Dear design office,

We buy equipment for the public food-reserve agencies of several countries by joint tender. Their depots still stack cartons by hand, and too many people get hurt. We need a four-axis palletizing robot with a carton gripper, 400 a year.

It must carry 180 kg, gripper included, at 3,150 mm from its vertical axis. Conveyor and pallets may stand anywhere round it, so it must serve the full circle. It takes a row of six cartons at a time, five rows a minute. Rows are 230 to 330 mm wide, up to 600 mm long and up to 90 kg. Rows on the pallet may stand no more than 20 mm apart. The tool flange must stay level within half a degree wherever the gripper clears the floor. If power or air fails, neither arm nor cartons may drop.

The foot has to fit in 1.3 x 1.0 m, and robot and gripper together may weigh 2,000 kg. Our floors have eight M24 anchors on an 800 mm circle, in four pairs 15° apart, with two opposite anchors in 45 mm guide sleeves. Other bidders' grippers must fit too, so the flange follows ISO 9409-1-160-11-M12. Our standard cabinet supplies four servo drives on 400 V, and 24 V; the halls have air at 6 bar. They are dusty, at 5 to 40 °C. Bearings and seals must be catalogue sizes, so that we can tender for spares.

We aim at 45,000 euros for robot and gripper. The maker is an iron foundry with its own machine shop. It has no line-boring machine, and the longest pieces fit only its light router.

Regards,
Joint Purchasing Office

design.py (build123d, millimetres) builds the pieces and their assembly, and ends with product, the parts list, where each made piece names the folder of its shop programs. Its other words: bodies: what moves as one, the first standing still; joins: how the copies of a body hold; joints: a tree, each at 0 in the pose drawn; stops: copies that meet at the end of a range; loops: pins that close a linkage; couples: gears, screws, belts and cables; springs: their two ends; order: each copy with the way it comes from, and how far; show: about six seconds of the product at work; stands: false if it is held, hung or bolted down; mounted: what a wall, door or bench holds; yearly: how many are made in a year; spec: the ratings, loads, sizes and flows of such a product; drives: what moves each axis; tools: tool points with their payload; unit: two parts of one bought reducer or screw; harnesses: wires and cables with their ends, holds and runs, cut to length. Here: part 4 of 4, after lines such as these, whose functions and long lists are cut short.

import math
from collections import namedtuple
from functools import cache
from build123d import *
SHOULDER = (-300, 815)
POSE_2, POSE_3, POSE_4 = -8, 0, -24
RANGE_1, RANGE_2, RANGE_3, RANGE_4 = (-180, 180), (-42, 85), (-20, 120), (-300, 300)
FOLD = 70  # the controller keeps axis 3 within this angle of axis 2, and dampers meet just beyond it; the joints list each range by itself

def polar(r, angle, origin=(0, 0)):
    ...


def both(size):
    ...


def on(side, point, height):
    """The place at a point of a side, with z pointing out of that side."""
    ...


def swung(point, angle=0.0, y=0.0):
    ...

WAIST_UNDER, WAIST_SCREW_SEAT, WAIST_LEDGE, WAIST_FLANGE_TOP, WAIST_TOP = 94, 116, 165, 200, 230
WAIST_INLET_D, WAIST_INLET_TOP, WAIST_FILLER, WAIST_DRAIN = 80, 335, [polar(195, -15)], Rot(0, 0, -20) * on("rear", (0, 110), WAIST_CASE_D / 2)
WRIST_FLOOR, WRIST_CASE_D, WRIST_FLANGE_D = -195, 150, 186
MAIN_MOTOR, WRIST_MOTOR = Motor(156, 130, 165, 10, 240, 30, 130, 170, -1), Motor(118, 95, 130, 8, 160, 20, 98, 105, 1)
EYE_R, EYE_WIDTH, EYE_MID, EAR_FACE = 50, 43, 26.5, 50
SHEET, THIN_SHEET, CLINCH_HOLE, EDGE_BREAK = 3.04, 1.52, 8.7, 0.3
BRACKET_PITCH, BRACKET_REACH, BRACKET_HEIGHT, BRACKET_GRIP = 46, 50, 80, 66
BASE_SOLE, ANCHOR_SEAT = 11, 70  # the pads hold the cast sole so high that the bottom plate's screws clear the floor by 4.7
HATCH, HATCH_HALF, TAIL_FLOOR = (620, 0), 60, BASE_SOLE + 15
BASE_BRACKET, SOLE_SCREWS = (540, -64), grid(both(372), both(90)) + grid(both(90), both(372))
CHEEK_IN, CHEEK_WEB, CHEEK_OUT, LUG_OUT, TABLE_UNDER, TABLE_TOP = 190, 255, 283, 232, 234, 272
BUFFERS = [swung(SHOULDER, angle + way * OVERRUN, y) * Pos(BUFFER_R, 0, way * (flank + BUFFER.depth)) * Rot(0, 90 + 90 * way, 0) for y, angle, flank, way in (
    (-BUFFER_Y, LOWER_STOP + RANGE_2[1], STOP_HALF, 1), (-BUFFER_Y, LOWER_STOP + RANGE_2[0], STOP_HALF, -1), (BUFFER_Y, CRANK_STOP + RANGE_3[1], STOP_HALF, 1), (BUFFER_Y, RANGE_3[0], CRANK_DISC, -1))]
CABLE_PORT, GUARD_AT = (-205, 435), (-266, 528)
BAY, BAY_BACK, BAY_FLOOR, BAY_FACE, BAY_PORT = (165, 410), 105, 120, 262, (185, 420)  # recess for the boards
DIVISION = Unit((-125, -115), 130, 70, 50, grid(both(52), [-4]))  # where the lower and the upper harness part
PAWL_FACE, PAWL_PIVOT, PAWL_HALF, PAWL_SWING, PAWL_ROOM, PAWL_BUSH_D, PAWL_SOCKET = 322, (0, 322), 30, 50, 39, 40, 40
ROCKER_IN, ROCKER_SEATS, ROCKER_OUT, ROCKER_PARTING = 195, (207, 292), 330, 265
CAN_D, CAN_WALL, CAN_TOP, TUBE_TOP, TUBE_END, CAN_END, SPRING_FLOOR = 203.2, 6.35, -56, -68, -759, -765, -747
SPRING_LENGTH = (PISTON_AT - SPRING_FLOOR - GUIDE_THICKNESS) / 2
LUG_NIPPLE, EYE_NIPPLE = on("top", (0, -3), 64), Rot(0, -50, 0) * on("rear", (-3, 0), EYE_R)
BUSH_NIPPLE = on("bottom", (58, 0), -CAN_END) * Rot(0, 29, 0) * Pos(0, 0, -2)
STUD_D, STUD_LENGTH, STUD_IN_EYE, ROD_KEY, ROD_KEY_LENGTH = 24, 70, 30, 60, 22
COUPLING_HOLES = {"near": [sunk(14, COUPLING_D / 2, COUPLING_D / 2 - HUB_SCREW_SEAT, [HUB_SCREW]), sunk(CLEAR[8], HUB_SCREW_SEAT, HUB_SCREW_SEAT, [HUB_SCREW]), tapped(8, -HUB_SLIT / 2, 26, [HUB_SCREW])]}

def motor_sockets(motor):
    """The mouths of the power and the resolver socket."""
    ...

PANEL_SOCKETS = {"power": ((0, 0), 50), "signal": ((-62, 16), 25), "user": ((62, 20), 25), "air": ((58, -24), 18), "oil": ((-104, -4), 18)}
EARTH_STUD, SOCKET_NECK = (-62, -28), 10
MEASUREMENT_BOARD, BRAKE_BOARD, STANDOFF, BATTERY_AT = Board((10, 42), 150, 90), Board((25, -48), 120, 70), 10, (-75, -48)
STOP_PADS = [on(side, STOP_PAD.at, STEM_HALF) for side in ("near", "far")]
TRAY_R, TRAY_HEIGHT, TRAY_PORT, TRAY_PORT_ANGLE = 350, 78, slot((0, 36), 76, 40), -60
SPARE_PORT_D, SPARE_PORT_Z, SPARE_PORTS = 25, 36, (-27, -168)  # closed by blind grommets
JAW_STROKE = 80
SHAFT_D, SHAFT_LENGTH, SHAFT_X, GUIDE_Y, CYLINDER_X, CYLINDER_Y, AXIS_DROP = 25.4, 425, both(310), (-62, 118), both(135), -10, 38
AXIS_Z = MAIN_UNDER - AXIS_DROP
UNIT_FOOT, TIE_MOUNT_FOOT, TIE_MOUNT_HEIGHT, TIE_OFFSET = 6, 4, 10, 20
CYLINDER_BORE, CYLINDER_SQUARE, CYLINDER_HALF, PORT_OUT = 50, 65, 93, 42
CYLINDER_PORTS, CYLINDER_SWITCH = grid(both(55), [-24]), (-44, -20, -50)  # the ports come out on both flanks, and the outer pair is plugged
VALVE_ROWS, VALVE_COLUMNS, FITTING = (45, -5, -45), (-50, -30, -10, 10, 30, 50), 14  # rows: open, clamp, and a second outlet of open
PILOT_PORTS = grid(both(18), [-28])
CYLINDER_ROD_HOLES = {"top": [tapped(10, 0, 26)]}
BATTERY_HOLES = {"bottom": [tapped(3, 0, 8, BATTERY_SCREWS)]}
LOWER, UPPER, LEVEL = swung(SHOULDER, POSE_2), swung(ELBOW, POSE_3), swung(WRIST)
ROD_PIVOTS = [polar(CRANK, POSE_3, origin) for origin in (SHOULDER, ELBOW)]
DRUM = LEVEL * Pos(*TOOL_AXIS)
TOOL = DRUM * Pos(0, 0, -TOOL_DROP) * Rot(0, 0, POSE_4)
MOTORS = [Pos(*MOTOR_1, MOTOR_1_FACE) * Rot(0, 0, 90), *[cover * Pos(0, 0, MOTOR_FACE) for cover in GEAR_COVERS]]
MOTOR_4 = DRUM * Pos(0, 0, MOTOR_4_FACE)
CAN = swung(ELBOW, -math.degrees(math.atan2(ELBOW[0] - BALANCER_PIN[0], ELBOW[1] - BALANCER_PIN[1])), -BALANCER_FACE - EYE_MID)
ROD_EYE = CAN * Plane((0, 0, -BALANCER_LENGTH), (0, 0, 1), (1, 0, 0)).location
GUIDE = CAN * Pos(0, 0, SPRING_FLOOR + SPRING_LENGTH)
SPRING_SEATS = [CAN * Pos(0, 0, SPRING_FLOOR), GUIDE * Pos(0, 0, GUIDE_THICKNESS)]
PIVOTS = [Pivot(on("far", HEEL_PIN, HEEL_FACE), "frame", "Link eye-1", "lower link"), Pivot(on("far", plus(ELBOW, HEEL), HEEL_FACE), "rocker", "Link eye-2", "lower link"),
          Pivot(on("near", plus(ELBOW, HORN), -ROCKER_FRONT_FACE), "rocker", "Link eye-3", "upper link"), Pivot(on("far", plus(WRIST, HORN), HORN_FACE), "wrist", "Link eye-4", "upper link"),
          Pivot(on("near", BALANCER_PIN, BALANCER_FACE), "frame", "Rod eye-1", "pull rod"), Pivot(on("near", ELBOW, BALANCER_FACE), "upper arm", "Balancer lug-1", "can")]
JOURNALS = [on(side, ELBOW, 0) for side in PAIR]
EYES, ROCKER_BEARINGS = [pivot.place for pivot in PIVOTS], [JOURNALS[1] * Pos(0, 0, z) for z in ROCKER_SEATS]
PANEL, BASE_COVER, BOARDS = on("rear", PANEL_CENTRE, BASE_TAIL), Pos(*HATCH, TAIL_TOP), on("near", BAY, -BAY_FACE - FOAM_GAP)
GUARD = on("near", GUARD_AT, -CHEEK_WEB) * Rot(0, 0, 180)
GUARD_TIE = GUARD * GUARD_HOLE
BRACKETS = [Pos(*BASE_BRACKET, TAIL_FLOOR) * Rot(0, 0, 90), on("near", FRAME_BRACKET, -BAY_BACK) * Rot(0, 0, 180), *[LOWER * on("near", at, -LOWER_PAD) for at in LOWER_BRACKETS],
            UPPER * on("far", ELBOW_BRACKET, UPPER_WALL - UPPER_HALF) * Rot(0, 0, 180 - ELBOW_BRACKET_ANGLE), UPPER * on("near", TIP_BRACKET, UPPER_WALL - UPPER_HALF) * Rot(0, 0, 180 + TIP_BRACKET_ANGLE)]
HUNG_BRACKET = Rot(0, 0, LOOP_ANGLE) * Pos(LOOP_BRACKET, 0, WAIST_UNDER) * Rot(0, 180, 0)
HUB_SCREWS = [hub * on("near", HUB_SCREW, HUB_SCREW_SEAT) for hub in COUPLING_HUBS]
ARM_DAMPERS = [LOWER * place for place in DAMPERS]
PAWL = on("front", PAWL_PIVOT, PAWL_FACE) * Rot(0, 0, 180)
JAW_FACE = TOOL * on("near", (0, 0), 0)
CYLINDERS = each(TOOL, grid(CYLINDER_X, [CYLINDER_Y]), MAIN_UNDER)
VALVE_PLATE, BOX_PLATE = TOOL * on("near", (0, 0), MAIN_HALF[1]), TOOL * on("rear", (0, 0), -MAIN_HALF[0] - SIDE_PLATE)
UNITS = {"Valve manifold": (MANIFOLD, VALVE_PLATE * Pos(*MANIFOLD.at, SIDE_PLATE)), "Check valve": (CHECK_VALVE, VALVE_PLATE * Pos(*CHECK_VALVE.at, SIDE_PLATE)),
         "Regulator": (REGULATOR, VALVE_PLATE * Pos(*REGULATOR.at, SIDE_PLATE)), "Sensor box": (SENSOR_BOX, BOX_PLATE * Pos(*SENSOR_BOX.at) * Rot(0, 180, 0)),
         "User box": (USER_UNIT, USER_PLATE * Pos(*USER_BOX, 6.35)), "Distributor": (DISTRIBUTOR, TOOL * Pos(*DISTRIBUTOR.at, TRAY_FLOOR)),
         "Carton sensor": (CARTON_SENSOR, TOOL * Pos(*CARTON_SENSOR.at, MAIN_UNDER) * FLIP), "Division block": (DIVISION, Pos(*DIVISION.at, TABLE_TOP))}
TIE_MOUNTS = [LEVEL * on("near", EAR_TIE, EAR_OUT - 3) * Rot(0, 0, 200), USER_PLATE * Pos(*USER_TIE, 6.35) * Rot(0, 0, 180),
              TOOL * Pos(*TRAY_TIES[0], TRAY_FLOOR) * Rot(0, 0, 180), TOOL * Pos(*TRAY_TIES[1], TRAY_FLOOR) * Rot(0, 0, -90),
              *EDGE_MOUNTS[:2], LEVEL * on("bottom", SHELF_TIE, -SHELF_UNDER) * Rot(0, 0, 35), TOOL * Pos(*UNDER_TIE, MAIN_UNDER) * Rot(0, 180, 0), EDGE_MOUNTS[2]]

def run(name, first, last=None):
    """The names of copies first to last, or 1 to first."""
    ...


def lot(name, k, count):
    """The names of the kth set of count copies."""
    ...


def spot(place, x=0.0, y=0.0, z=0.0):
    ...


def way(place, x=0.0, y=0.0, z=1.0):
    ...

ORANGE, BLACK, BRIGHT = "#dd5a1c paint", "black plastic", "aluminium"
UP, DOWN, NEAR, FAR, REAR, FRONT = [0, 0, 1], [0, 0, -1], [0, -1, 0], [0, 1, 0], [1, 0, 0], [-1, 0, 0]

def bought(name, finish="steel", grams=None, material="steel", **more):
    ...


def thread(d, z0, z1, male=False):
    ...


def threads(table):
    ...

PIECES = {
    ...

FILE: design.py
    "Oil plug": bought("screw plug M16 x 2 with sealing ring", "blackened steel", threads=[thread(16, 0, -12, True)]),
    "Lifting plug": bought("screw plug M16 x 2", ORANGE, threads=[thread(16, 0, -12, True)]),
    "Magnetic plug": bought("magnetic drain plug M16 x 2 with sealing ring", "blackened steel", threads=[thread(16, 0, -12, True)]),
    "Wrist oil plug": bought("flush screw plug M10 x 1.5 with thread sealant", "blackened steel", threads=[thread(10, 0, -10, True)]),
    "Grease nipple": bought("grease nipple DIN 71412 A, M6 x 1", "zinc steel", threads=[thread(6, 0, -5.5, True)]),
    "Rod wiper": bought("metal-cased rod wiper 70 x 80 x 7", "black rubber", material="rubber NBR"),
    "Piston ring": bought("slit piston guide ring of bronze-filled PTFE, 9.7 x 4, for a groove of 180.7", "brown plastic", material="PTFE"),
    "Eye stud": bought("stud bolt DIN 976 B M24 x 70, grade 10.9, rolled thread", "blackened steel", threads=[thread(STUD_D, 0, STUD_LENGTH, True)]),
    "Output dowel": bought("diamond locating pin 12 x 24, hardened and ground, shank p6, head 8 long"),
    "Coupling hub": bought("slit clamping hub of a backlash-free jaw coupling, size 28, 160 N m, bore 30 with keyway", threads=threads(COUPLING_HOLES)),
    "Coupling spider": bought("polyurethane spider of a backlash-free jaw coupling, size 28, 98 Shore A", "red plastic", material="TPE"),
    "Buffer": bought("stop buffer 80 x 40 x 35, polyurethane 95 Shore A on a steel foot", "black rubber", 250),
    "Damper": bought("damper pad 100 x 44 x 12, polyurethane 95 Shore A on a steel foot", "black rubber", 110),
    "Stop pad": bought("stop buffer 50 x 48 x 22, polyurethane 95 Shore A on a steel foot", "black rubber", 150),
    "Standoff": bought("hexagon spacer M3 x 10, tapped through", "brass", material="brass", threads=[thread(3, 0, STANDOFF)]),
    "Battery": bought("lithium primary battery pack 7.2 V 2.6 Ah with fuse and lead", "blue plastic", 70, "ABS", threads=threads(BATTERY_HOLES)),
    "Button cap": bought("sealing cap with plunger for a 12 mm push button", "black rubber", material="silicone"),
    "Sealing washer": bought("bonded sealing washer M3", "zinc steel"),
    "Gasket spacer": bought("spacer 9 x 6.4 x 3", "zinc steel"),
    "Edge guard": bought("grommet strip for 1.5 mm sheet", "black rubber", material="rubber EPDM"),
    "Blind grommet": bought("blind grommet for a 25 mm hole", "black rubber", material="rubber EPDM"),
    "Grommet": bought("split cable grommet 70 x 24", "black rubber", material="rubber EPDM"),
    "Power socket": bought("panel socket M40 with an M50 neck, 20 poles, 600 V 25 A", "zinc steel", 260, "brass", threads=[thread(50, 0, -SOCKET_NECK, True)]),
    "Signal socket": bought("panel socket M23 with an M25 neck, 12 poles", "zinc steel", 60, "brass", threads=[thread(25, 0, -SOCKET_NECK, True)]),
    "Air inlet": bought("bulkhead push-in fitting for 10 mm tube", "brass", 40, "brass", threads=[thread(18, 0, -SOCKET_NECK, True)]),
    "Oil outlet": bought("self-closing bulkhead drain coupling for 10 mm tube", "brass", 40, "brass", threads=[thread(18, 0, -SOCKET_NECK, True)]),
    **{name: bought(f"panel nut M{d} x 1.5", "brass", material="brass", threads=[thread(d, 0, 5)]) for name, d in (("Power socket nut", 50), ("Signal socket nut", 25), ("Air inlet nut", 18), ("Oil outlet nut", 18))},
    "Tie mount": bought("screw-on cable tie mount", BLACK, material="PA6"),
    "User box": bought("user connection box 24 V with two M17 sockets and air couplings", "grey paint", 700, "aluminium"),
    "Division block": bought("feed-through block with socket pairs M17 600 V, M17, M12 and an air union", "grey paint", 600, "aluminium"),
    "Distributor": bought("air and signal distributor block 24 V", BLACK, 450, "aluminium"),
    "Valve manifold": bought("valve manifold 24 V 6 W, six 5/2 valves with spring return, and a pressure switch", "light grey paint", 1500, "aluminium"),  # four are spare, and plugged
    "Check valve": bought("block of two piloted check valves G1/4", BRIGHT, 380, "aluminium"),
    "Regulator": bought("filter regulator G1/4, 6 bar", "white plastic", 320, "aluminium"),
    "Sensor box": bought("sensor and valve junction box 24 V, IP65", "light grey paint", 1600, "aluminium"),
    "Carton sensor": bought("diffuse photoelectric sensor 24 V", "blue plastic", 90, "ABS"),
    "Linear bearing": bought("long linear ball bearing unit for a 25.4 mm shaft", BRIGHT, 1150, "aluminium"),
    "Cylinder body": bought("air cylinder 50 x 80, double acting, with feet and switch", BRIGHT, 1400, "aluminium"),
    "Cylinder rod": bought("air cylinder 50 x 80, double acting, with feet and switch", "chrome", 450, threads=threads(CYLINDER_ROD_HOLES)),
    **{name: {"bought": size} for name, size in {
        "Cover O-ring": "ORING 300x3", "Motor O-ring": "ORING 135x3", "Wrist motor O-ring": "ORING 100x3", "Hub screw": "ISO4762 M8x25", "Clinch nut": "CLINCH M6",
        "Foot dowel": "ISO2338 10x30", "Stack screw": "ISO4762 M12x140", "Shaft washer": "ISO7089 M10", "Loop bracket screw": "ISO4762 M8x16", "Button guard screw": "ISO7380 M5x10",
        "Tool dowel": "ISO2338 12x50", "Puller plug": "ISO4026 M12x12", "Cap lock screw": "ISO4026 M8x10", "Piston screw": "ISO4762 M20x55", "Earth stud": "ISO4762 M6x20", "Earth nut": "ISO4032 M6",
        "Waist case screw": "ISO4762 M16x60", "Waist output screw": "ISO4762 M16x140", "Arm output screw": "ISO4762 M16x120", "Buffer screw": "ISO4762 M6x16",
        "Retainer screw": "ISO4762 M12x30", "Wrist case screw": "ISO4762 M8x35", "Flange screw": "ISO4762 M10x30", "Tool screw": "ISO4762 M12x160", "Guide screw": "ISO4762 M8x25",
        "Rail screw": "ISO4762 M8x70", "Stay screw": "ISO4762 M12x30", "Shaft screw": "ISO4762 M10x35", "Unit screw": "ISO4762 M6x12", "Plate screw": "ISO4762 M6x16",
        "Wrist mount screw": "ISO7380 M6x10", "Gripper mount screw": "ISO7380 M6x16", "Cover screw": "ISO7380 M6x12", "Board cover screw": "ISO7380 M6x16", "Tool washer": "ISO7089 M12",
        "Tube washer": "ISO7089 M6", "Guard screw": "ISO7380 M6x35", "User plate screw": "ISO7380 M6x30", "Name plate screw": "ISO7380 M5x10", "Board screw": "ISO4762 M3x6",
        "Standoff screw": "ISO4762 M3x8", "Pawl screw": "ISO4762 M12x110", "Stop bar screw": "ISO4762 M16x65", "Angle screw": "ISO4762 M8x25", "Blade screw": "ISO4762 M8x35",
        "Blade nut": "ISO4032 M8"}.items()},
    **{name: {"bought": size, "finish": ORANGE} for name, size in {
        "Gear cover screw": "ISO4762 M12x60", "Motor screw": "ISO4762 M10x30", "Wrist motor screw": "ISO4762 M8x30", "Motor cover screw": "ISO4762 M5x50",
        "Bracket screw": "ISO7380 M6x20", "Long bracket screw": "ISO7380 M6x25"}.items()},
}


def motor_parts(axis):
    """The fixed parts of an axis's motor."""
    prefix, k = ("Wrist motor", 1) if axis == 4 else ("Motor", axis)
    return [f"{prefix} {part}-{k}" for part in ("case", "stator", "brake", "resolver", "seal")] + lot(f"{prefix} bearing", k, 2)


def reducer_parts(prefix, k=1):
    return [f"{prefix} reducer case-{k}", f"{prefix} output seal-{k}", *lot(f"{prefix} main bearing", k, 2)]


ROTORS = {1: ["Motor rotor-1", "Waist pinion-1"], 2: ["Motor rotor-2", "Arm pinion-1"], 3: ["Motor rotor-3", "Arm pinion-2"], 4: ["Wrist motor rotor-1", "Wrist pinion-1"]}
WAIST_INPUT = [*run("Waist input bearing", 2), "Waist input seal-1"]
ON_SHAFT = {axis: "Coupling hub-1" if axis == 1 else pinion for axis, (rotor, pinion) in ROTORS.items()}
GEARS = {1: ("Waist reducer output-1", 165), 2: ("Arm reducer output-1", 200), 3: ("Arm reducer output-2", 200), 4: ("Wrist reducer output-1", 81)}
BODIES = {
    "base": ["Base-1"],
    "frame": ["Frame-1", "Waist reducer output-1", "Cable tube-1", "Harness guard-1", "Cable bracket-2", "Pawl bush-1", "Pawl screw-1", "Lifting plug-1", "Board cover-1", "Measurement board-1", "Brake board-1",
              "Battery-1", "Grommet-1", *run("Buffer", 4), *run("Buffer screw", 8), *run("Standoff", 8), *run("Button cap", 4), *run("Board screw", 8), *run("Board cover screw", 6),
              *run("Standoff screw", 10), *run("Sealing washer", 10), *run("Gasket spacer", 6), *run("Clinch nut", 3, 4), *run("Clinch nut", 13, 14),
              *reducer_parts("Arm", 1), *reducer_parts("Arm", 2), *run("Gear cover", 2), *run("Cover O-ring", 2), *run("Oil plug", 3), *run("Magnetic plug", 2), *run("Gear cover screw", 48),
              *motor_parts(1), *motor_parts(2), *motor_parts(3), *run("Motor cover", 3), *run("Motor O-ring", 3), *run("Motor screw", 12), *run("Motor cover screw", 12),
              *WAIST_INPUT, "Output dowel-3", "Cable bracket-7", *run("Loop bracket screw", 2), "Division block-1", *run("Plate screw", 10, 11), "Button guard-1", *run("Button guard screw", 2),
              *run("Waist output screw", 20), *run("Long bracket screw", 3, 4), *run("Bracket screw", 5, 7), *run("Guard screw", 2), *run("Tube washer", 3), *run("Motor gasket", 3), "Board gasket-1"],
    "pawl": ["Stop pawl-1"],
    "lower arm": ["Lower arm-1", "Arm reducer output-1", "Output dowel-1", *lot("Arm output screw", 1, 12), *run("Crank bearing outer", 2), *run("Elbow bearing outer", 2),
                  *run("Inner elbow seal", 2), *run("Outer elbow seal", 2), *run("Cable bracket", 3, 4), *run("Long bracket screw", 5, 8), *run("Clinch nut", 5, 8),
                  *run("Damper", 4), *run("Buffer screw", 9, 16)],
    "crank": ["Crank-1", "Arm reducer output-2", "Output dowel-2", *lot("Arm output screw", 2, 12), *run("Crank bearing inner", 2),
              "Rod pin-1", "Pin retainer-1", "Retainer screw-1", "Puller plug-1", "Spherical bearing inner-7"],
    "rear rod": ["Rear rod-1", *run("Seal ring", 4), *run("Pivot seal", 9, 12), *run("Spherical bearing outer", 7, 8)],
    "upper arm": ["Upper arm-1", "Name plate-1", *run("Name plate screw", 4), "Balancer journal-1", "Rocker journal-1", *run("Elbow bearing inner", 2), *run("Elbow nut", 2),
                  "Rod pin-2", "Pin retainer-2", "Retainer screw-2", "Puller plug-2", "Spherical bearing inner-8", *run("Pivot pin", 6, 7), *run("Taper bearing inner", 2),
                  *run("Rocker bearing inner", 2), "Rocker nut-1", *run("Pivot nut", 7, 8), *run("Cable bracket", 5, 6), *run("Bracket screw", 4), *run("Clinch nut", 9, 12)],
    "rocker": ["Rocker-1", "Rocker seal-1", *run("Rocker bearing outer", 2), "Rocker cap-1"],
    "lower link": ["Lower link tube-1"],
    "upper link": ["Upper link tube-1"],

    "can": ["Balancer lid-1", "Balancer tube-1", "End wall-1", *run("Guide bush", 2), "Rod wiper-1", "Grease nipple-1", "Grease nipple-3", *run("Puller plug", 3, 4),
            *run("Outer spring", 2), *run("Inner spring", 2)],  # the second pack rides on the guide plate
    "guide plate": ["Guide plate-1", "Guide bush-3"],
    "pull rod": ["Pull rod-1", "Piston-1", "Piston ring-1", "Piston screw-1", "Eye stud-1", "Grease nipple-2"],
    "wrist": ["Wrist housing-1", *run("Taper bearing outer", 2), *run("Pivot seal", 7, 8), *run("Pivot cap", 3, 4), *reducer_parts("Wrist"), *run("Wrist case screw", 12), *motor_parts(4),
              "Wrist motor gasket-1", "Wrist motor cover-1", "Wrist motor O-ring-1", *run("Wrist motor screw", 4), *lot("Motor cover screw", 4, 4), "User plate-1", "User box-1", *run("User plate screw", 2),
              *run("Unit screw", 9, 10), *run("Tie mount", 2), "Tie mount-7", *run("Wrist mount screw", 3), *run("Wrist oil plug", 2), *run("Cap lock screw", 2)],
    "gripper": ["Wrist reducer output-1", "Tool flange-1", "Tool dowel-1", "Centring disc-1", "Adapter-1", "Tray floor-1", "Tray wall-1", "Main plate-1", *run("Blind grommet", 2),
                "Fixed blade-1", "Clamp pad-2", *run("Blade angle", 3), *run("Angle screw", 12), *run("Blade screw", 12), *run("Blade nut", 12),
                "Valve plate-1", "Box plate-1", "Valve manifold-1", "Check valve-1", "Regulator-1", "Sensor box-1", "Distributor-1", "Carton sensor-1",
                *run("Flange screw", 6), *run("Tool screw", 6), *run("Linear bearing", 4), *run("Cylinder body", 2), *run("Guide screw", 24), *run("Unit screw", 8), *run("Plate screw", 9),
                *run("Tie mount", 3, 6), *run("Tie mount", 8, 9), *run("Gripper mount screw", 6), *run("Tool washer", 8), *run("Stack screw", 2), *run("Foot dowel", 2), "Edge guard-1"],
    "jaw 1": ["Rail-1", "Rail plate-1", "Clamp plate-1", "Clamp pad-1", *run("Cylinder rod", 2), *run("Guide shaft", 2), *run("Shaft socket", 2), *run("Hanger", 2),
              *run("Plate stay", 3), *run("Rail screw", 12), *run("Stay screw", 6), *run("Shaft washer", 4), *run("Shaft screw", 4)],
    **{f"rotor {axis}": parts + [*run("Coupling hub", 2), *run("Hub screw", 2), "Coupling spider-1"] * (axis == 1) for axis, parts in ROTORS.items()},
}
PINS, CAPS = [*run("Pivot pin", 5), "Balancer journal-1"], run("Link cap", 4) + run("Pivot cap", 2)
for n, pivot in enumerate(PIVOTS, 1):
    BODIES[pivot.inner] += [f"Spherical bearing inner-{n}", f"Pivot nut-{n}", *PINS[:5][n - 1:n]]
    BODIES[pivot.outer] += [pivot.eye, f"Spherical bearing outer-{n}", f"Pivot seal-{n}", CAPS[n - 1]]


def joined(how, host, *guests):
    return [[guest, host, how] for guest in guests]


CLINCHED = [*run("Cable bracket", 6), "Harness guard-1"]
JOINS = [
    *[join for n, (pivot, pin) in enumerate(zip(PIVOTS, PINS), 1)
      for join in joined("press", pivot.eye, f"Spherical bearing outer-{n}", f"Pivot seal-{n}", CAPS[n - 1]) + joined("press", pin, f"Spherical bearing inner-{n}")],
    *[join for k, sheet in enumerate(CLINCHED, 1) for join in joined("press", sheet, *lot("Clinch nut", k, 2))],
    *joined("press", "Lower arm-1", "Output dowel-1", *run("Crank bearing outer", 2), *run("Elbow bearing outer", 2), *run("Inner elbow seal", 2), *run("Outer elbow seal", 2)),
    ["Output dowel-2", "Crank-1", "press"], ["Output dowel-3", "Frame-1", "press"], *joined("press", "Adapter-1", *run("Foot dowel", 2)),
    *[[f"Shaft socket-{k}", f"Guide shaft-{k}", "press"] for k in (1, 2)],
    *joined("press", "Rear rod-1", *run("Seal ring", 4), *run("Spherical bearing outer", 7, 8)),
    *[[f"Pivot seal-{8 + k}", f"Seal ring-{k}", "press"] for k in range(1, 5)],
    *[[f"Spherical bearing inner-{6 + k}", f"Rod pin-{k}", "press"] for k in (1, 2)],
    *[[f"Taper bearing inner-{k}", f"Pivot pin-{5 + k}", "press"] for k in (1, 2)],
    *joined("press", "Rocker journal-1", "Elbow bearing inner-2", *run("Rocker bearing inner", 2)), ["Elbow bearing inner-1", "Balancer journal-1", "press"],
    *joined("press", "Rocker-1", *run("Rocker bearing outer", 2), "Rocker seal-1", "Rocker cap-1"),
    *joined("press", "Wrist housing-1", *run("Taper bearing outer", 2), *run("Pivot seal", 7, 8), *run("Pivot cap", 3, 4)),
    *joined("weld", "Lower link tube-1", *run("Link eye", 2)), *joined("weld", "Upper link tube-1", *run("Link eye", 3, 4)),  # MAG, all round
    *joined("weld", "Balancer lid-1", "Balancer lug-1", "Balancer tube-1"),  # MAG, all round
    *joined("press", "End wall-1", *run("Guide bush", 2), "Rod wiper-1"),
    ["End wall-1", "Balancer tube-1", "weld"],  # MAG, all round, while a guarded press holds the wall home against the springs
    ["Guide bush-3", "Guide plate-1", "press"], ["Piston ring-1", "Piston-1", "snap"], ["Tool dowel-1", "Tool flange-1", "press"],
    ["Tray wall-1", "Tray floor-1", "weld"],  # TIG, stitched
    ["Clamp pad-1", "Clamp plate-1", "glue"], ["Clamp pad-2", "Fixed blade-1", "glue"],
    *[[hub, shaft, "clamp"] for hub, shaft in zip(run("Coupling hub", 2), ROTORS[1])], *joined("press", "Coupling spider-1", *run("Coupling hub", 2)),
    *[[pinion, rotor, "press"] for axis, (rotor, pinion) in ROTORS.items() if axis > 1],  # keyed, and shrunk on warm so that no force passes through the motor
]


def put(names, direction, travel):
    return {"put": [names] if isinstance(names, str) else list(names), "from": direction, "travel": travel}


def in_turn(direction, travel, *steps):
    return [put(names, direction, travel) for names in steps]


def led(name, *moves):
    return {"put": [name], "path": [list(move) for move in moves]}


def move(place, x, y, z):
    return [round(v, 3) for v in (place * Pos(x, y, z)).position - place.position]


def group(name, first, *steps):
    return {"group": name, "steps": [{"put": [first] if isinstance(first, str) else first}, *steps]}


def bearing(kind, k):
    return [f"{kind} bearing inner-{k}", f"{kind} bearing outer-{k}"]


def pivot_steps(n):
    return in_turn(way(PIVOTS[n - 1].place), 115, *PINS[:5][n - 1:n], f"Pivot seal-{n}", bearing("Spherical", n), f"Pivot nut-{n}") + [put(CAPS[n - 1], way(PIVOTS[n - 1].place), 25)]


def motor_steps(axis, out):
    prefix, k = ("Wrist motor", 1) if axis == 4 else ("Motor", axis)
    clamping = [put("Hub screw-1", way(HUB_SCREWS[0]), 50)] * (axis == 1)
    return [group(f"motor {axis}", [*motor_parts(axis), ROTORS[axis][0]], put(ON_SHAFT[axis], [-v for v in out], 50), *clamping), put(f"{prefix} O-ring-{k}", out, 30),
            put(f"@motor {axis}", out, 110), *in_turn(out, 60, lot(f"{prefix} screw", k, 4), f"{prefix} gasket-{k}", f"{prefix} cover-{k}", lot("Motor cover screw", axis, 4))]


def shoulder_steps(k, out):
    return [*in_turn(out, 160, [*reducer_parts("Arm", k), f"Arm reducer output-{k}"], lot("Arm output screw", k, 12), f"Cover O-ring-{k}", f"Gear cover-{k}",
                     lot("Gear cover screw", k, 24), [f"Oil plug-{k}", f"Magnetic plug-{k}"]), *motor_steps(k + 1, out)]


def elbow_steps(k, name, out):
    return in_turn(out, 150, name, f"Inner elbow seal-{k}", bearing("Elbow", k), f"Elbow nut-{k}", f"Outer elbow seal-{k}")


def clamp_steps():
    out, back = way(JAW_FACE), way(JAW_FACE, z=-1)
    return [*in_turn(DOWN, 90, run("Linear bearing", 4), *[[f"Cylinder body-{k}", f"Cylinder rod-{k}"] for k in (1, 2)], run("Guide screw", 24)),
            *[step for n in (1, 2) for step in (group(f"shaft {n}", f"Guide shaft-{n}", put(f"Shaft socket-{n}", out, 40)), put(f"@shaft {n}", out, 440))],
            group("jaw", "Clamp plate-1", put("Clamp pad-1", back, 20), *in_turn(out, 80, "Rail-1", [*run("Hanger", 2), "Rail plate-1"], run("Rail screw", 12), run("Plate stay", 3), run("Stay screw", 6))),
            *in_turn(out, 260, "@jaw", run("Shaft washer", 4), run("Shaft screw", 4)),
            group("blade", "Fixed blade-1", put(run("Blade angle", 3), back, 20), *in_turn(out, 50, "Clamp pad-2", run("Blade screw", 12)), put(run("Blade nut", 12), back, 90)),
            put("@blade", DOWN, 280), put(run("Angle screw", 12), DOWN, 90)]


CAN_UP, CAN_DOWN = way(CAN), way(CAN, z=-1)
ORDER = [
    *[group(f"holder {k}", sheet, put(lot("Clinch nut", k, 2), way(place), 10)) for k, (sheet, place) in enumerate(zip(CLINCHED, [*BRACKETS, GUARD]), 1)],
    group("connector plate", "Connector plate-1", put(["Power socket-1", *run("Signal socket", 2), "Air inlet-1", "Oil outlet-1", "Earth stud-1"], REAR, 40),
          put(["Power socket nut-1", *run("Signal socket nut", 2), "Air inlet nut-1", "Oil outlet nut-1", "Earth nut-1"], FRONT, 30), put("Earth nut-2", FRONT, 30)),
    group("frame", "Frame-1", put("Output dowel-3", DOWN, 30), *in_turn(FRONT, 80, "Stop pawl-1", "Pawl bush-1"), put("Pawl screw-1", FRONT, 130),
          *[step for k, place in enumerate(BUFFERS, 1) for step in in_turn(way(place), 50, f"Buffer-{k}", lot("Buffer screw", k, 2))],
          put("@holder 7", NEAR, 100), put(run("Guard screw", 2), FAR, 50), led("Division block-1", (0, 0, 20), (0, 115, 0), (0, 0, 900)), put(run("Plate screw", 10, 11), UP, 70)),
    group("stop bar", "Stop bar-1", *[step for k, place in enumerate(STOP_PADS, 1) for step in in_turn(way(place), 30, f"Stop pad-{k}", lot("Buffer screw", 8 + k, 2))]),
    # The foot is built on trestles, and its bottom plate goes on over the harness's loop
    group("foot", "Base-1", led("@holder 1", (0, 0, 10), (HATCH[0] - BASE_BRACKET[0], 30, 0), (0, 0, 180)), put(run("Long bracket screw", 2), DOWN, 40),
          *in_turn(REAR, 50, "@connector plate", run("Cover screw", 6)), *in_turn(UP, 80, "@stop bar", run("Stop bar screw", 4)),
          *in_turn(UP, 220, [*reducer_parts("Waist"), "Waist output seal-2", "Waist reducer output-1", "Waist pinion-1", *WAIST_INPUT], run("Waist case screw", 24), "Coupling hub-2"),
          put("Hub screw-2", way(HUB_SCREWS[1]), 50), *in_turn(UP, 220, "Coupling spider-1", "@frame", ["Cable tube-1", "Oil plug-3"], run("Tube washer", 3), run("Bracket screw", 5, 7)),
          *in_turn(NEAR, 40, "@holder 2", "Grommet-1"), put(run("Long bracket screw", 3, 4), FAR, 170),
          *in_turn(DOWN, 260, run("Waist output screw", 20), "Cable bracket-7", run("Loop bracket screw", 2), "Bottom plate-1", run("Cover screw", 13, 20))),
    {"put": ["@foot"]}, put("Lifting plug-1", UP, 60), *motor_steps(1, UP),
    group("crank", "Crank-1", put("Output dowel-2", FAR, 30)),
    group("lower arm", "Lower arm-1", put("Output dowel-1", NEAR, 30),
          led("@holder 4", move(LOWER, 25, -85, 0), move(LOWER, 0, 0, -1100)), led("@holder 3", move(LOWER, 65, -85, 0), move(LOWER, 0, 0, -560)),
          *in_turn(FAR, 70, run("Long bracket screw", 5, 8), bearing("Crank", 1), bearing("Crank", 2), "@crank"),
          *[step for k, place in enumerate(ARM_DAMPERS, 1) for step in in_turn(way(place), 30, f"Damper-{k}", lot("Buffer screw", 4 + k, 2))]),
    put("@lower arm", way(swung(SHOULDER, 38), 1, 0, 0), 900), *shoulder_steps(1, NEAR), *shoulder_steps(2, FAR),
    group("upper arm", "Upper arm-1", led("@holder 6", (0, -32, 0), (1004, 0, 150), (0, 0, -400)), led("@holder 5", (0, 32, 0), (210, 0, 0), (0, 0, -400)),
          put(run("Bracket screw", 3, 4), FAR, 30), put(run("Bracket screw", 2), NEAR, 30)),
    put("@upper arm", UP, 250), *elbow_steps(1, "Balancer journal-1", NEAR), *elbow_steps(2, "Rocker journal-1", FAR),
    group("rear rod", "Rear rod-1", *in_turn(FAR, 60, bearing("Spherical", 7), bearing("Spherical", 8), ["Seal ring-2", "Seal ring-4"], ["Pivot seal-10", "Pivot seal-12"]),
          *in_turn(NEAR, 40, ["Seal ring-1", "Seal ring-3"], ["Pivot seal-9", "Pivot seal-11"])),
    put("@rear rod", REAR, 130), *in_turn(NEAR, 170, run("Rod pin", 2), run("Puller plug", 2)), *in_turn(FAR, 90, run("Pin retainer", 2), run("Retainer screw", 2)),
    group("wrist", "Wrist housing-1", *in_turn(DOWN, 100, [*reducer_parts("Wrist"), "Wrist reducer output-1"], run("Wrist case screw", 12), "Tool flange-1", run("Flange screw", 6), "Tool dowel-1",
                                               "Tie mount-7", "Wrist mount screw-3"),
          put(run("Wrist oil plug", 2), FRONT, 50), *motor_steps(4, UP), put("User plate-1", NEAR, 30), put(run("User plate screw", 2), FAR, 60), put(["User box-1", *run("Tie mount", 2)], NEAR, 30),
          put([*run("Unit screw", 9, 10), *run("Wrist mount screw", 2)], NEAR, 80)),
    put("@wrist", FRONT, 160),
    *[step for k, out in ((1, NEAR), (2, FAR)) for step in in_turn(out, 115, f"Pivot pin-{5 + k}", f"Pivot seal-{6 + k}", bearing("Taper", k), f"Pivot nut-{6 + k}", f"Pivot cap-{2 + k}")],
    put(run("Cap lock screw", 2), UP, 40),
    group("upper link", "Upper link tube-1", put("Link eye-3", way(UPPER, 1, 0, 0), 40), put("Link eye-4", way(UPPER, -1, 0, 0), 40)),
    group("rocker", "Rocker-1", *in_turn(NEAR, 50, bearing("Rocker", 1), "Rocker seal-1", "@upper link"), *pivot_steps(3)),
    *in_turn(FAR, 150, "@rocker", bearing("Rocker", 2), "Rocker nut-1", "Rocker cap-1"), *pivot_steps(4),
    group("lower link", "Lower link tube-1", put("Link eye-1", way(LOWER, z=-1), 40), put("Link eye-2", way(LOWER), 40)), put("@lower link", FAR, 60), *pivot_steps(1), *pivot_steps(2),
    group("can", "Balancer lid-1", put("Balancer lug-1", CAN_UP, 30), put("Balancer tube-1", CAN_DOWN, 30)),
    group("guide plate", "Guide plate-1", put("Guide bush-3", CAN_UP, 40)), group("end wall", "End wall-1", put("Guide bush-1", CAN_DOWN, 40), put("Guide bush-2", CAN_UP, 40)),
    group("balancer", "Pull rod-1", *in_turn(CAN_UP, 70, "Piston-1", "Piston screw-1", "Piston ring-1"),
          *in_turn(CAN_DOWN, 850, ["Outer spring-2", "Inner spring-2"], "@guide plate", ["Outer spring-1", "Inner spring-1"], "@end wall"), put("@can", CAN_UP, 700),
          *in_turn(CAN_DOWN, 220, "Rod wiper-1", "Eye stud-1", "Rod eye-1"), put("Grease nipple-3", way(CAN * BUSH_NIPPLE), 20),
          put("Grease nipple-1", CAN_UP, 20), put("Grease nipple-2", way(ROD_EYE * EYE_NIPPLE), 20)),
    put("@balancer", NEAR, 80), *pivot_steps(5), *pivot_steps(6), put(run("Puller plug", 3, 4), CAN_UP, 20),
    group("tray", "Tray floor-1", put("Tray wall-1", UP, 20), put("Edge guard-1", way(TOOL, *polar(1, TRAY_PORT_ANGLE), 0), 20),
          *[put(f"Blind grommet-{k}", way(TOOL, *polar(1, angle), 0), 20) for k, angle in enumerate(SPARE_PORTS, 1)]),
    group("adapter", "Adapter-1", put(run("Foot dowel", 2), DOWN, 20)),
    group("gripper", "Main plate-1",
          *in_turn(UP, 100, "@tray", "@adapter", ["Distributor-1", *run("Tie mount", 3, 4)], ["Centring disc-1", *run("Plate screw", 2), *run("Gripper mount screw", 2)]),
          *in_turn(DOWN, 240, run("Tool washer", 7, 8), run("Stack screw", 2), "Carton sensor-1", run("Plate screw", 3, 4), "Tie mount-8", "Gripper mount screw-5"),
          *clamp_steps(),
          *in_turn(way(VALVE_PLATE), 60, ["Valve plate-1", *run("Tie mount", 5, 6), "Tie mount-9"], [*run("Plate screw", 5, 7), *run("Gripper mount screw", 3, 4), "Gripper mount screw-6"],
                   ["Valve manifold-1", "Check valve-1", "Regulator-1"], run("Unit screw", 6)),
          *in_turn(way(BOX_PLATE, z=-1), 100, "Box plate-1", run("Plate screw", 8, 9), "Sensor box-1", run("Unit screw", 7, 8))),
    *in_turn(DOWN, 40, "@gripper", run("Tool washer", 6)), put(run("Tool screw", 6), DOWN, 280),
    group("boards", "Board cover-1", put([*run("Standoff", 8), "Battery-1"], NEAR, 30), *in_turn(FAR, 20, run("Sealing washer", 10), run("Standoff screw", 10), run("Button cap", 4), "Button guard-1"),
          *in_turn(NEAR, 30, run("Button guard screw", 2), ["Measurement board-1", "Brake board-1"], run("Board screw", 8))),
    *in_turn(FAR, 60, "Board gasket-1", run("Gasket spacer", 6), "@boards", run("Board cover screw", 6)), *in_turn(UP, 30, "Base cover-1", run("Cover screw", 7, 12)), *in_turn(NEAR, 30, "Name plate-1", run("Name plate screw", 4)),
]


def hinge(name, carrier, moves, at, axis=NEAR, **more):
    return {"name": name, "type": "hinge", "on": carrier, "moves": moves, "at": at, "axis": axis, **more}


def slide(name, carrier, moves, at, axis, travel):
    return {"name": name, "type": "slide", "on": carrier, "moves": moves, "at": at, "axis": axis, "range": travel}


def from_pose(limits, pose):
    return [limit - pose for limit in limits]


STROKE = [-8, 243]
MID_2, MID_3 = {"axis 2": RANGE_3[1] - FOLD - POSE_2}, {"axis 3": sum(RANGE_2) / 2 - POSE_3}  # from here the other arm axis has its whole range
# Of the hinges without a range only the rotors turn all round; the others swing as far as their loops lead them
JOINTS = [
    hinge("axis 1", "base", "frame", [0, 0, WAIST_LEDGE], UP, range=list(RANGE_1)),
    hinge("axis 2", "frame", "lower arm", spot(swung(SHOULDER)), range=from_pose(RANGE_2, POSE_2), after=MID_3),
    hinge("axis 3", "frame", "crank", spot(swung(SHOULDER)), range=from_pose(RANGE_3, POSE_3), after=MID_2),
    hinge("elbow", "lower arm", "upper arm", spot(UPPER), range=from_pose(both(FOLD), POSE_3 - POSE_2), after=MID_2),
    hinge("crank pin", "crank", "rear rod", spot(swung(ROD_PIVOTS[0]))),
    hinge("rocker", "upper arm", "rocker", spot(JOURNALS[1], z=ROCKER_PARTING)),
    hinge("wrist pivot", "upper arm", "wrist", spot(LEVEL)),
    hinge("heel", "frame", "lower link", spot(EYES[0], z=EYE_MID), range=from_pose(RANGE_2, POSE_2), after=MID_3),
    hinge("rocker nose", "rocker", "upper link", spot(EYES[2], z=EYE_MID)),
    hinge("balancer eye", "upper arm", "can", spot(CAN)),
    slide("balancer stroke", "can", "pull rod", spot(CAN, z=CAN_END), CAN_DOWN, STROKE),
    slide("spring guide", "can", "guide plate", spot(GUIDE), CAN_DOWN, [v / 2 for v in STROKE]),
    hinge("axis 4", "wrist", "gripper", spot(DRUM, z=WRIST_FLOOR), UP, range=from_pose(RANGE_4, POSE_4)),
    hinge("pawl", "frame", "pawl", spot(PAWL), REAR, range=list(both(PAWL_SWING)), holds_by="load"),  # it hangs by its weight until the stop bar's pad moves it
    slide("jaw 1", "gripper", "jaw 1", spot(JAW_FACE, CYLINDER_X[0], AXIS_Z), way(JAW_FACE, z=-1), [0, JAW_STROKE]),
    *[hinge(f"rotor {axis}", carrier, f"rotor {axis}", spot(place), way(place)) for axis, carrier, place in zip(ROTORS, ["frame"] * 3 + ["wrist"], [*MOTORS, MOTOR_4])],
]
LOOPS = [{"between": list(pair), "at": at, "axis": axis} for pair, at, axis in (
    (("rear rod", "upper arm"), spot(swung(ROD_PIVOTS[1])), NEAR), (("lower link", "rocker"), spot(EYES[1], z=EYE_MID), NEAR), (("upper link", "wrist"), spot(EYES[3], z=EYE_MID), NEAR),
    (("pull rod", "frame"), spot(EYES[4], z=EYE_MID), NEAR))]


# ---------------------------------------------------------------- wiring
# All rails are fused in the controller cabinet and come through the base's sockets; its stop circuit opens the 400 V and the brakes' release line.
#   400 V from the four drives, 20 A to motors 1 to 3 and 4.6 A to motor 4 (54 A and 13 A for under a second): one screened cable each;
#   the windings give 1.3 N m/A, and so 340 V at the 4333 rpm of 130 degrees a second
#   24 V, 3 A, for the brakes: to the brake board, and from its four outputs to the motors' power plugs
#   24 V, 0.3 A, and the RS-422 link: to the measurement board, which has a cable to each resolver and to its 7.2 V battery
#   24 V, 0.6 A, four signals and 6 bar air for the gripper: user box, distributor, then sensor box (valves, sensor, switches) and regulator
# The valves clamp when dead, and the check valves keep the grip if the air fails; RELEASE opens the jaw and pilots the check valves.
PHASES, WINDINGS, USER_NETS = ("U", "V", "W"), ("EXCP", "EXCN", "SINP{}", "SINN{}", "COSP{}", "COSN{}", "GND"), ("USER24V", "USER0V", "RELEASE", "CARTON", "PRESSURE", "OPENED")
COLOURS = ("brown", "blue", "black", "white", "grey", "pink", "clear")  # the seventh is the screen's drain wire


def socket(copy, kind, place, *at, out=1, **more):
    return {"on": copy, "by": kind, "at": spot(place, *at), "out": way(place, z=out), "row": way(place, 1, 0, 0), **more}


def panel_end(copy, kind, name, **more):
    return socket(copy, kind, PANEL, *PANEL_SOCKETS[name][0], -SOCKET_NECK, out=-1, **more)


def edge_end(name, kind, side, along=0):
    """A socket on the top (0, 1), bottom (0, -1) or an end (1, 0) of a bought box."""
    unit, place = UNITS[name]
    at = (side[0] * unit.width / 2 or along, side[1] * unit.height / 2 or along, unit.depth / 2)
    return socket(f"{name}-1", kind, place * Plane(at, z_dir=side).location)


def port(name, *at):
    unit, place = UNITS[name]
    return socket(f"{name}-1", "fitting", place, *at, unit.depth + FITTING)


def bracket_tie(k, off, grip=BRACKET_GRIP):
    place = [*BRACKETS, HUNG_BRACKET][k - 1]
    return {"tie": f"Cable bracket-{k}", "at": spot(place, BRACKET_REACH + off, 0, grip), "along": way(place, 0, 1, 0)}


def mount_tie(k, r):
    return {"tie": f"Tie mount-{k}", "at": spot(TIE_MOUNTS[k - 1], TIE_OFFSET, 0, TIE_MOUNT_HEIGHT + r), "along": way(TIE_MOUNTS[k - 1], 0, 1, 0)}


def cable(kind, start, end, nets, amps, first=1, onto=1, **more):
    return {"kind": kind, "from": start, "to": end, **more,
            "cores": [[net, str(first + k), str(onto + k), *(("green-yellow", 0) if net == "PE" else (COLOURS[k], amps))] for k, net in enumerate(nets)]}


def hose(colour, d, start, end):
    return {"kind": f"{colour} PU hose {d}x{round(0.7 * d)}", "d": d, "colour": colour, "from": start, "to": end}


def lead(name, item, start, end, *via, holds=None):
    """One cable or hose between two units of the gripper."""
    return {"name": name, "after": "Unit screw-8", "ends": {"a": start, "b": end}, "holds": holds or {}, "cables": [item],
            "runs": [["a", *[spot(TOOL, *step) if isinstance(step, tuple) else step for step in via], "b"]]}


def later(step, places):
    """Ends or holds that are plugged or closed after another step than their harness."""
    return {name: {**place, "after": step} for name, place in places.items()}


def motor_ends(axis):
    place, motor, size = (MOTOR_4, WRIST_MOTOR, "M17") if axis == 4 else (MOTORS[axis - 1], MAIN_MOTOR, "M23")
    return {f"{name} {axis}": socket(motor_parts(axis)[0], f"{size} {poles}", place, *at, out=motor.way, **more)
            for name, poles, at, more in zip(("power", "resolver"), (6, 9), motor_sockets(motor), ({} if axis == 4 else POWER_CONTACT, {}))}


def motor_cables(axis, power, first, brake, brake_pin, board):
    return [cable(f"4x{0.75 if axis == 4 else 4} screened robot cable 600 V", power, f"power {axis}", [*(f"{phase}{axis}" for phase in PHASES), "PE"], 4.6 if axis == 4 else 20, first),
            cable("2x0.34 robot cable", brake, f"power {axis}", [f"BRK{axis}", "GND"], 0.75, brake_pin, 5),
            cable("7x0.25 screened robot cable, twisted pairs", board, f"resolver {axis}", [net.format(axis) for net in WINDINGS], 0.05)]


POWER_CONTACT = {"amps": 25, "mm2": 4}
USER_CABLES = [cable("6x0.25 screened robot cable", "user", "box", USER_NETS, 0.6), hose("blue", 10, "air", "box air")]
# The division block's sockets: the end of the lower harness, that of the upper one, their kind and their place along the block
DIVIDED = (("power 4", "power", "M17 6", -45), ("resolver 4", "resolver", "M17 9", -15), ("box", "user", "M12 8", 15), ("box air", "air", "fitting", 45))
BOARD_ENDS = {"link": ("Measurement", 1), "release": ("Brake", 1), **{f"{name} {axis}": (board, axis + 1) for axis in ROTORS for name, board in (("input", "Measurement"), ("brake", "Brake"))}}
# The waist's turn winds and unwinds a flat loop on the bottom plate; from the tie under the reducer's output upward, the bundle turns with the frame and isn't twisted
LOWER_HARNESS = {
    "name": "Lower", "after": "Loop bracket screw-2",
    "ends": {"power": panel_end("Power socket-1", "M40 20", "power", **POWER_CONTACT), "signal": panel_end("Signal socket-1", "M23 12", "signal", keyed="coding N"),
             "user": panel_end("Signal socket-2", "M23 12", "user", keyed="coding S"), "air": panel_end("Air inlet-1", "fitting", "air"),
             "earth": {"on": "Earth stud-1", "by": "ring M6", "at": spot(PANEL, *EARTH_STUD, -5.2), "out": FAR, "row": FRONT},
             **{name: end for axis in (1, 2, 3) for name, end in later(f"Motor screw-{4 * axis}", motor_ends(axis)).items()},
             **{end: {"board": f"{board} board-1", "ref": f"J{k}", "keyed": "numbered sleeves"} for end, (board, k) in BOARD_ENDS.items()},
             **{end: socket("Division block-1", kind, UNITS["Division block"][1], along, 20, DIVISION.depth) for end, upper, kind, along in DIVIDED}},
    "holds": {"base": bracket_tie(1, 18), "loop": bracket_tie(7, -21, BRACKET_GRIP - 4), "frame": bracket_tie(2, 18),
              "fork": {"at": [-72, 34, 486], "along": FRONT}, "bay": {"at": [BAY_PORT[0], BAY_FLOOR + 10, BAY_PORT[1]], "along": FAR},
              "split 1": {"at": [155, -100, 470], "along": NEAR}, "split 2": {"at": [-285, -376, 620], "along": [-0.3, 0, 0.95]}, "split 3": {"at": [-285, 376, 620], "along": [-0.3, 0, 0.95]}},
    "runs": [*[[end, length, "base"] for end, length in (("power", 68), ("signal", 125), ("user", 130), ("air", 180), ("earth", 220))],
             {"via": ["base", 1720, [350, 70, 60], *[[*polar(r, a), BASE_SOLE + 21] for r, a in ((280, 45), (295, 90), (320, 135), (320, 180), (280, 225), (190, 270))], "loop"], "cover": "braid"},
             {"via": ["loop", 530, [126, -18, 46], [52, 24, 88], [-10, 11, 195], "frame"], "cover": "braid"},
             {"via": ["frame", 335, [90, 20, 470], [175, 40, 430], "bay"], "cover": "braid"},
             *[["bay", length, end] for end, length in zip(BOARD_ENDS, (125, 125, 125, 135, 120, 125, 115, 130, 120, 135))],
             {"via": ["frame", 265, [80, 10, 470], "split 1"], "cover": "braid"}, ["frame", 172, "fork"],
             *[{"via": ["fork", length, [CABLE_PORT[0], side * CHEEK_WEB, CABLE_PORT[1]], f"split {axis}"], "cover": "braid"} for axis, side, length in ((2, -1, 598), (3, 1, 536))],
             *[[f"split {axis}", length, end] for axis, lengths in enumerate(((140, 110), (145, 140), (142, 145)), 1) for end, length in zip(motor_ends(axis), lengths)],
             *[["fork", length, end] for (end, *rest), length in zip(DIVIDED, (226, 211, 206, 226))]],
    "wires": [["PE", "power.20", "earth.1", "4 mm2 green-yellow"]],
    "cables": [*[item for axis in ROTORS for item in motor_cables(axis, "power", 4 * axis - 3, f"brake {axis}", 1, f"input {axis}")],
               cable("3x1 robot cable", "power", "release", ["+24V", "GND", "REL"], 3, 17),
               cable("6x0.25 screened robot cable, twisted pairs", "signal", "link", ["+24V", "GND", "TXP", "TXN", "RXP", "RXN"], 0.3), *USER_CABLES],
}
# It is tied into the lower arm while that lies on the bench, open at both ends, and led on as the upper arm and the wrist are hung
UPPER_HARNESS = {
    "name": "Upper", "after": "Long bracket screw-8",
    "ends": {**later("@lower arm", {end: edge_end("Division block", kind, (0, 1), along) for lower, end, kind, along in DIVIDED}),
             **later("Pivot cap-4", {**motor_ends(4), "box": edge_end("User box", "M17 8", (1, 0), -22), "box air": edge_end("User box", "fitting", (1, 0), 10)})},
    "holds": {"plugs": {"at": [-205, 90, 365], "along": [-0.6, 0.35, 0.7]}, "arm foot": bracket_tie(3, 11), "arm head": bracket_tie(4, 11),
              **later("@lower arm", {"guard": {"tie": "Harness guard-1", "at": spot(GUARD_TIE, z=SHEET + 12), "along": UP}}),
              **later("@upper arm", {"elbow": bracket_tie(5, -14), "tip": bracket_tie(6, 11)}), **later("Pivot cap-4", {"shelf": mount_tie(7, 11), "ear": mount_tie(1, 11)}),
              "split 4": {"at": spot(LEVEL, -300, -85, 115), "along": [0.9, 0.3, -0.3]}, "split box": {"at": spot(LEVEL, -262, 35, 150), "along": [0, 0.4, 0.9]}},
    "runs": [*[[end, length, "plugs"] for (lower, end, *rest), length in zip(DIVIDED, (155, 170, 195, 245))],
             {"via": ["plugs", 200, "guard", 700, spot(LOWER, -10, 45, 0), "arm foot", 560, "arm head", 835, spot(LOWER, -10, 0, 1150), spot(UPPER, -90, 0, 110), "elbow"], "cover": "braid"},
             {"via": ["elbow", 840, spot(UPPER, -560, -30, 195), "tip"], "cover": "ties"},
             {"via": ["tip", 500, spot(LEVEL, 90, 10, -10), spot(LEVEL, -50, 20, -150), "shelf", 230, spot(LEVEL, -215, -140, -195), "ear", 340, spot(LEVEL, -375, -135, 30), "split 4"], "cover": "sleeve"},
             {"via": ["ear", 440, spot(LEVEL, -290, -150, -20), spot(LEVEL, -215, -70, 100), "split box"], "cover": "sleeve"},
             ["split 4", 88, "power 4"], ["split 4", 105, "resolver 4"], ["split box", 93, "box"], ["split box", 160, "box air"]],
    "cables": [*motor_cables(4, "power", 1, "power", 5, "resolver"), *USER_CABLES],
}
OIL_DRAIN = {"name": "Oil drain", "after": "Loop bracket screw-2", "ends": {"a": socket("Waist reducer case-1", "fitting", WAIST_DRAIN), "b": panel_end("Oil outlet-1", "fitting", "oil")},
             "runs": [["a", 495, [420, -115, 98], "b"]], "cables": [hose("black", 10, "a", "b")]}
DRESS_HOSE = {
    "name": "Dress hose", "after": "Tool screw-6",
    "ends": {"box": edge_end("User box", "M12 8", (0, -1), -4), "box air": edge_end("User box", "fitting", (0, -1), 18),
             "tool": edge_end("Distributor", "M12 8", (-1, 0), 14), "tool air": edge_end("Distributor", "fitting", (-1, 0), -14)},
    "holds": {"horn": mount_tie(2, 8), "tray": mount_tie(3, 8), "inlet": mount_tie(4, 8)},
    "runs": [["box", 62, "horn"], ["box air", 105, "horn"], ["inlet", 190, "tool"], ["inlet", 220, "tool air"],
             {"via": ["horn", 1200, *[spot(TOOL, *p) for p in ((-140, -10, 120), (-125, 30, -60), (-50, 170, -112), (-130, 290, -112), (-245, 180, -112))], "tray", 345, "inlet"], "cover": "sleeve"}],
    "cables": [cable("6x0.25 screened robot cable", "box", "tool", USER_NETS, 0.6), hose("black", 8, "box air", "tool air")],
}
BLUE_HOSE, YELLOW_HOSE = hose("blue", 8, "a", "b"), hose("yellow", 8, "a", "b")
CYLINDER_ENDS = [[socket(f"Cylinder body-{k}", "fitting", CYLINDERS[k - 1] * on(side, at, PORT_OUT)) for at in CYLINDER_PORTS] for k, side in ((1, "rear"), (2, "front"))]
GRIPPER_HARNESS = {
    "name": "Gripper", "after": "Unit screw-8",
    "ends": {**{f"box {k}": {**edge_end("Sensor box", kind, (1, 0), 100 - 28 * k), "keyed": "numbered sleeves"} for k, kind in enumerate(("M12 8", "M12 4", "M8 3", "M8 3"), 1)},
             "feed": edge_end("Distributor", "M12 8", (0, -1), -13), "valves": edge_end("Valve manifold", "M12 4", (-1, 0), 52),
             "carton": edge_end("Carton sensor", "M8 3", (0, 1)), "switch": socket("Cylinder body-1", "M8 3", CYLINDERS[0] * Pos(*CYLINDER_SWITCH) * on("near", (0, 0), 0))},
    "holds": {"left": mount_tie(5, 11), "middle": mount_tie(9, 11), "right": mount_tie(6, 11), "under": mount_tie(8, 2.5), "corner": {"at": spot(TOOL, -345, -315, -165), "along": way(TOOL, 1, 0.2, 0.2)}},
    "runs": [*[[f"box {k}", length, "corner"] for k, length in enumerate((73, 85, 110, 135), 1)], {"via": ["corner", 99, "left", 70, "middle", 70, "right"], "cover": "beige conduit 17"},
             ["right", 360, spot(TOOL, -10, -360, -145), spot(TOOL, 90, -365, -95), "feed"],
             ["right", 155, "valves"], ["left", 280, spot(TOOL, -205, -245, -178), "carton"], ["left", 170, spot(TOOL, -200, -260, -165), "under"], ["under", 120, "switch"]],
    "cables": [cable("6x0.25 yellow cable", "box 1", "feed", USER_NETS, 0.6, colour="yellow"),
               *[cable(f"{len(nets) + 2}x0.25 yellow cable", f"box {k}", end, [*USER_NETS[:2], *nets], 0.25, colour="yellow")
                 for k, (end, nets) in enumerate((("valves", ["RELEASE", "PRESSURE"]), ("carton", ["CARTON"]), ("switch", ["OPENED"])), 2)]],
}

HARNESSES = [
    LOWER_HARNESS, UPPER_HARNESS, OIL_DRAIN, DRESS_HOSE, GRIPPER_HARNESS,
    {"name": "Battery", "after": "Board screw-8", "ends": {"cell": socket("Battery-1", "lead", BOARDS * Pos(*BATTERY_AT) * on("far", (0, 12), 40)), "board": {"board": "Measurement board-1", "ref": "J6"}},
     "runs": [["cell", 60, "board"]], "wires": [["BAT", "cell.1", "board.1", "AWG24 red", 0.02], ["GND", "cell.2", "board.2", "AWG24 black", 0.02]]},
    lead("Air feed", BLUE_HOSE, edge_end("Distributor", "fitting", (0, -1), 13), edge_end("Regulator", "fitting", (0, 1), 10), 220, (235, -340, -90)),
    lead("Regulated air", YELLOW_HOSE, edge_end("Regulator", "fitting", (0, 1), -10), edge_end("Valve manifold", "fitting", (0, 1), 50), 121),
    *[item for k, (side, (clamp, release)) in enumerate(zip(both(18), CYLINDER_ENDS)) for item in (
        lead(f"Open line {k + 1}", BLUE_HOSE, port("Valve manifold", VALVE_COLUMNS[3 - k], VALVE_ROWS[0]), release, (655, 650)[k], (20, -345, -188 - 9 * k), (-65, -275, -188 - 9 * k), (45 * k - 30, -100, -190)),
        lead(f"Pilot line {k + 1}", BLUE_HOSE, port("Valve manifold", VALVE_COLUMNS[3 - k], VALVE_ROWS[2]), port("Check valve", *PILOT_PORTS[k]), (250, 195)[k]),
        lead(f"Clamp line {k + 1}", YELLOW_HOSE, port("Valve manifold", VALVE_COLUMNS[3 - k], VALVE_ROWS[1]), edge_end("Check valve", "fitting", (0, 1), side), (270, 320)[k], (90, -355, -250)),
        lead(f"Close line {k + 1}", YELLOW_HOSE, edge_end("Check valve", "fitting", (-1, 0), 28 + side / 2), clamp, (305, 380)[k], (-100 + 15 * k, -275, -205), (50 * k - 55, -160, -172)))],
]
product = {
    "name": "Four-axis palletizing robot with carton gripper",
    "yearly": 400,
    "pieces": PIECES,
    "bodies": BODIES,
    "joins": JOINS,
    "joints": JOINTS,
    "loops": LOOPS,
    "stops": [{"joint": "pawl", "at": at, "between": ["Stop pawl-1", "Frame-1"]} for at in both(PAWL_SWING)]
    + [{"joint": "jaw 1", "at": at, "between": ["Cylinder rod-1", "Cylinder body-1"]} for at in (0, JAW_STROKE)],
    "couples": [*[{"follows": f"rotor {axis}", "drive": f"axis {axis}", "ratio": ratio, "between": [ROTORS[axis][1], output], "unit": True} for axis, (output, ratio) in GEARS.items()],
                {"follows": "spring guide", "drive": "balancer stroke", "ratio": 0.5, "between": ["Guide plate-1", "Piston-1"]}],  # no gearing: equal spring packs share the stroke
    "springs": [{"copy": f"{name}-{k}", "from": [below, spot(seat)], "to": [above, spot(seat, z=SPRING_LENGTH)]} for name in ("Outer spring", "Inner spring")
                for k, (seat, below, above) in enumerate(zip(SPRING_SEATS, ("can", "guide plate"), ("guide plate", "pull rod")), 1)],
    # Joint torque is motor torque x ratio x 0.75 to 0.85. With 180 kg, weight asks up to 3900 N m of axis 3, and 8300 N m of axis 2, of which the balancer leaves about 4350
    "drives": [*[{"joint": f"axis {axis}", "by": [motor_parts(axis)[1], ROTORS[axis][0]], "rated": rated, "peak": peak, "speed": speed, "brake": True}
                 for axis, rated, peak, speed in ((1, 3400, 8500, 130), (2, 4400, 11000, 130), (3, 4400, 11000, 130), (4, 400, 1100, 300))],
               {"joint": "jaw 1", "by": ["Cylinder body-1", "Cylinder rod-1"], "rated": 1750, "peak": 1980, "speed": 250}],
    "tools": [{"on": "Tool flange-1", "at": spot(TOOL), "payload_kg": 180}],  # the gripper counts toward it
    "harnesses": HARNESSES,
    "order": ORDER,
    "show": [{"move": {"axis 2": 38, "axis 3": 42}, "seconds": 1.1}, {"move": {"jaw 1": 60}, "seconds": 0.4},
             {"move": {"axis 2": 15, "axis 3": 10}, "seconds": 0.8}, {"move": {"axis 1": 80, "axis 4": 114}, "seconds": 1.2},
             {"move": {"axis 2": 66, "axis 3": 46}, "seconds": 1.1}, {"move": {"jaw 1": 0}, "seconds": 0.4},
             {"move": {"axis 1": 0, "axis 2": 0, "axis 3": 0, "axis 4": 0}, "seconds": 1.5}],
    "stands": False,
    "mounted": ["Base-1"],
    "spec": {"grams": 1725000, "volts": 400, "watts": 3000, "mates": [["Tool flange-1", "PCD 160"], ["Base-1", "PCD 800"]]},  # 1650 kg for the arm, and an estimated 75 kg for the gripper
}
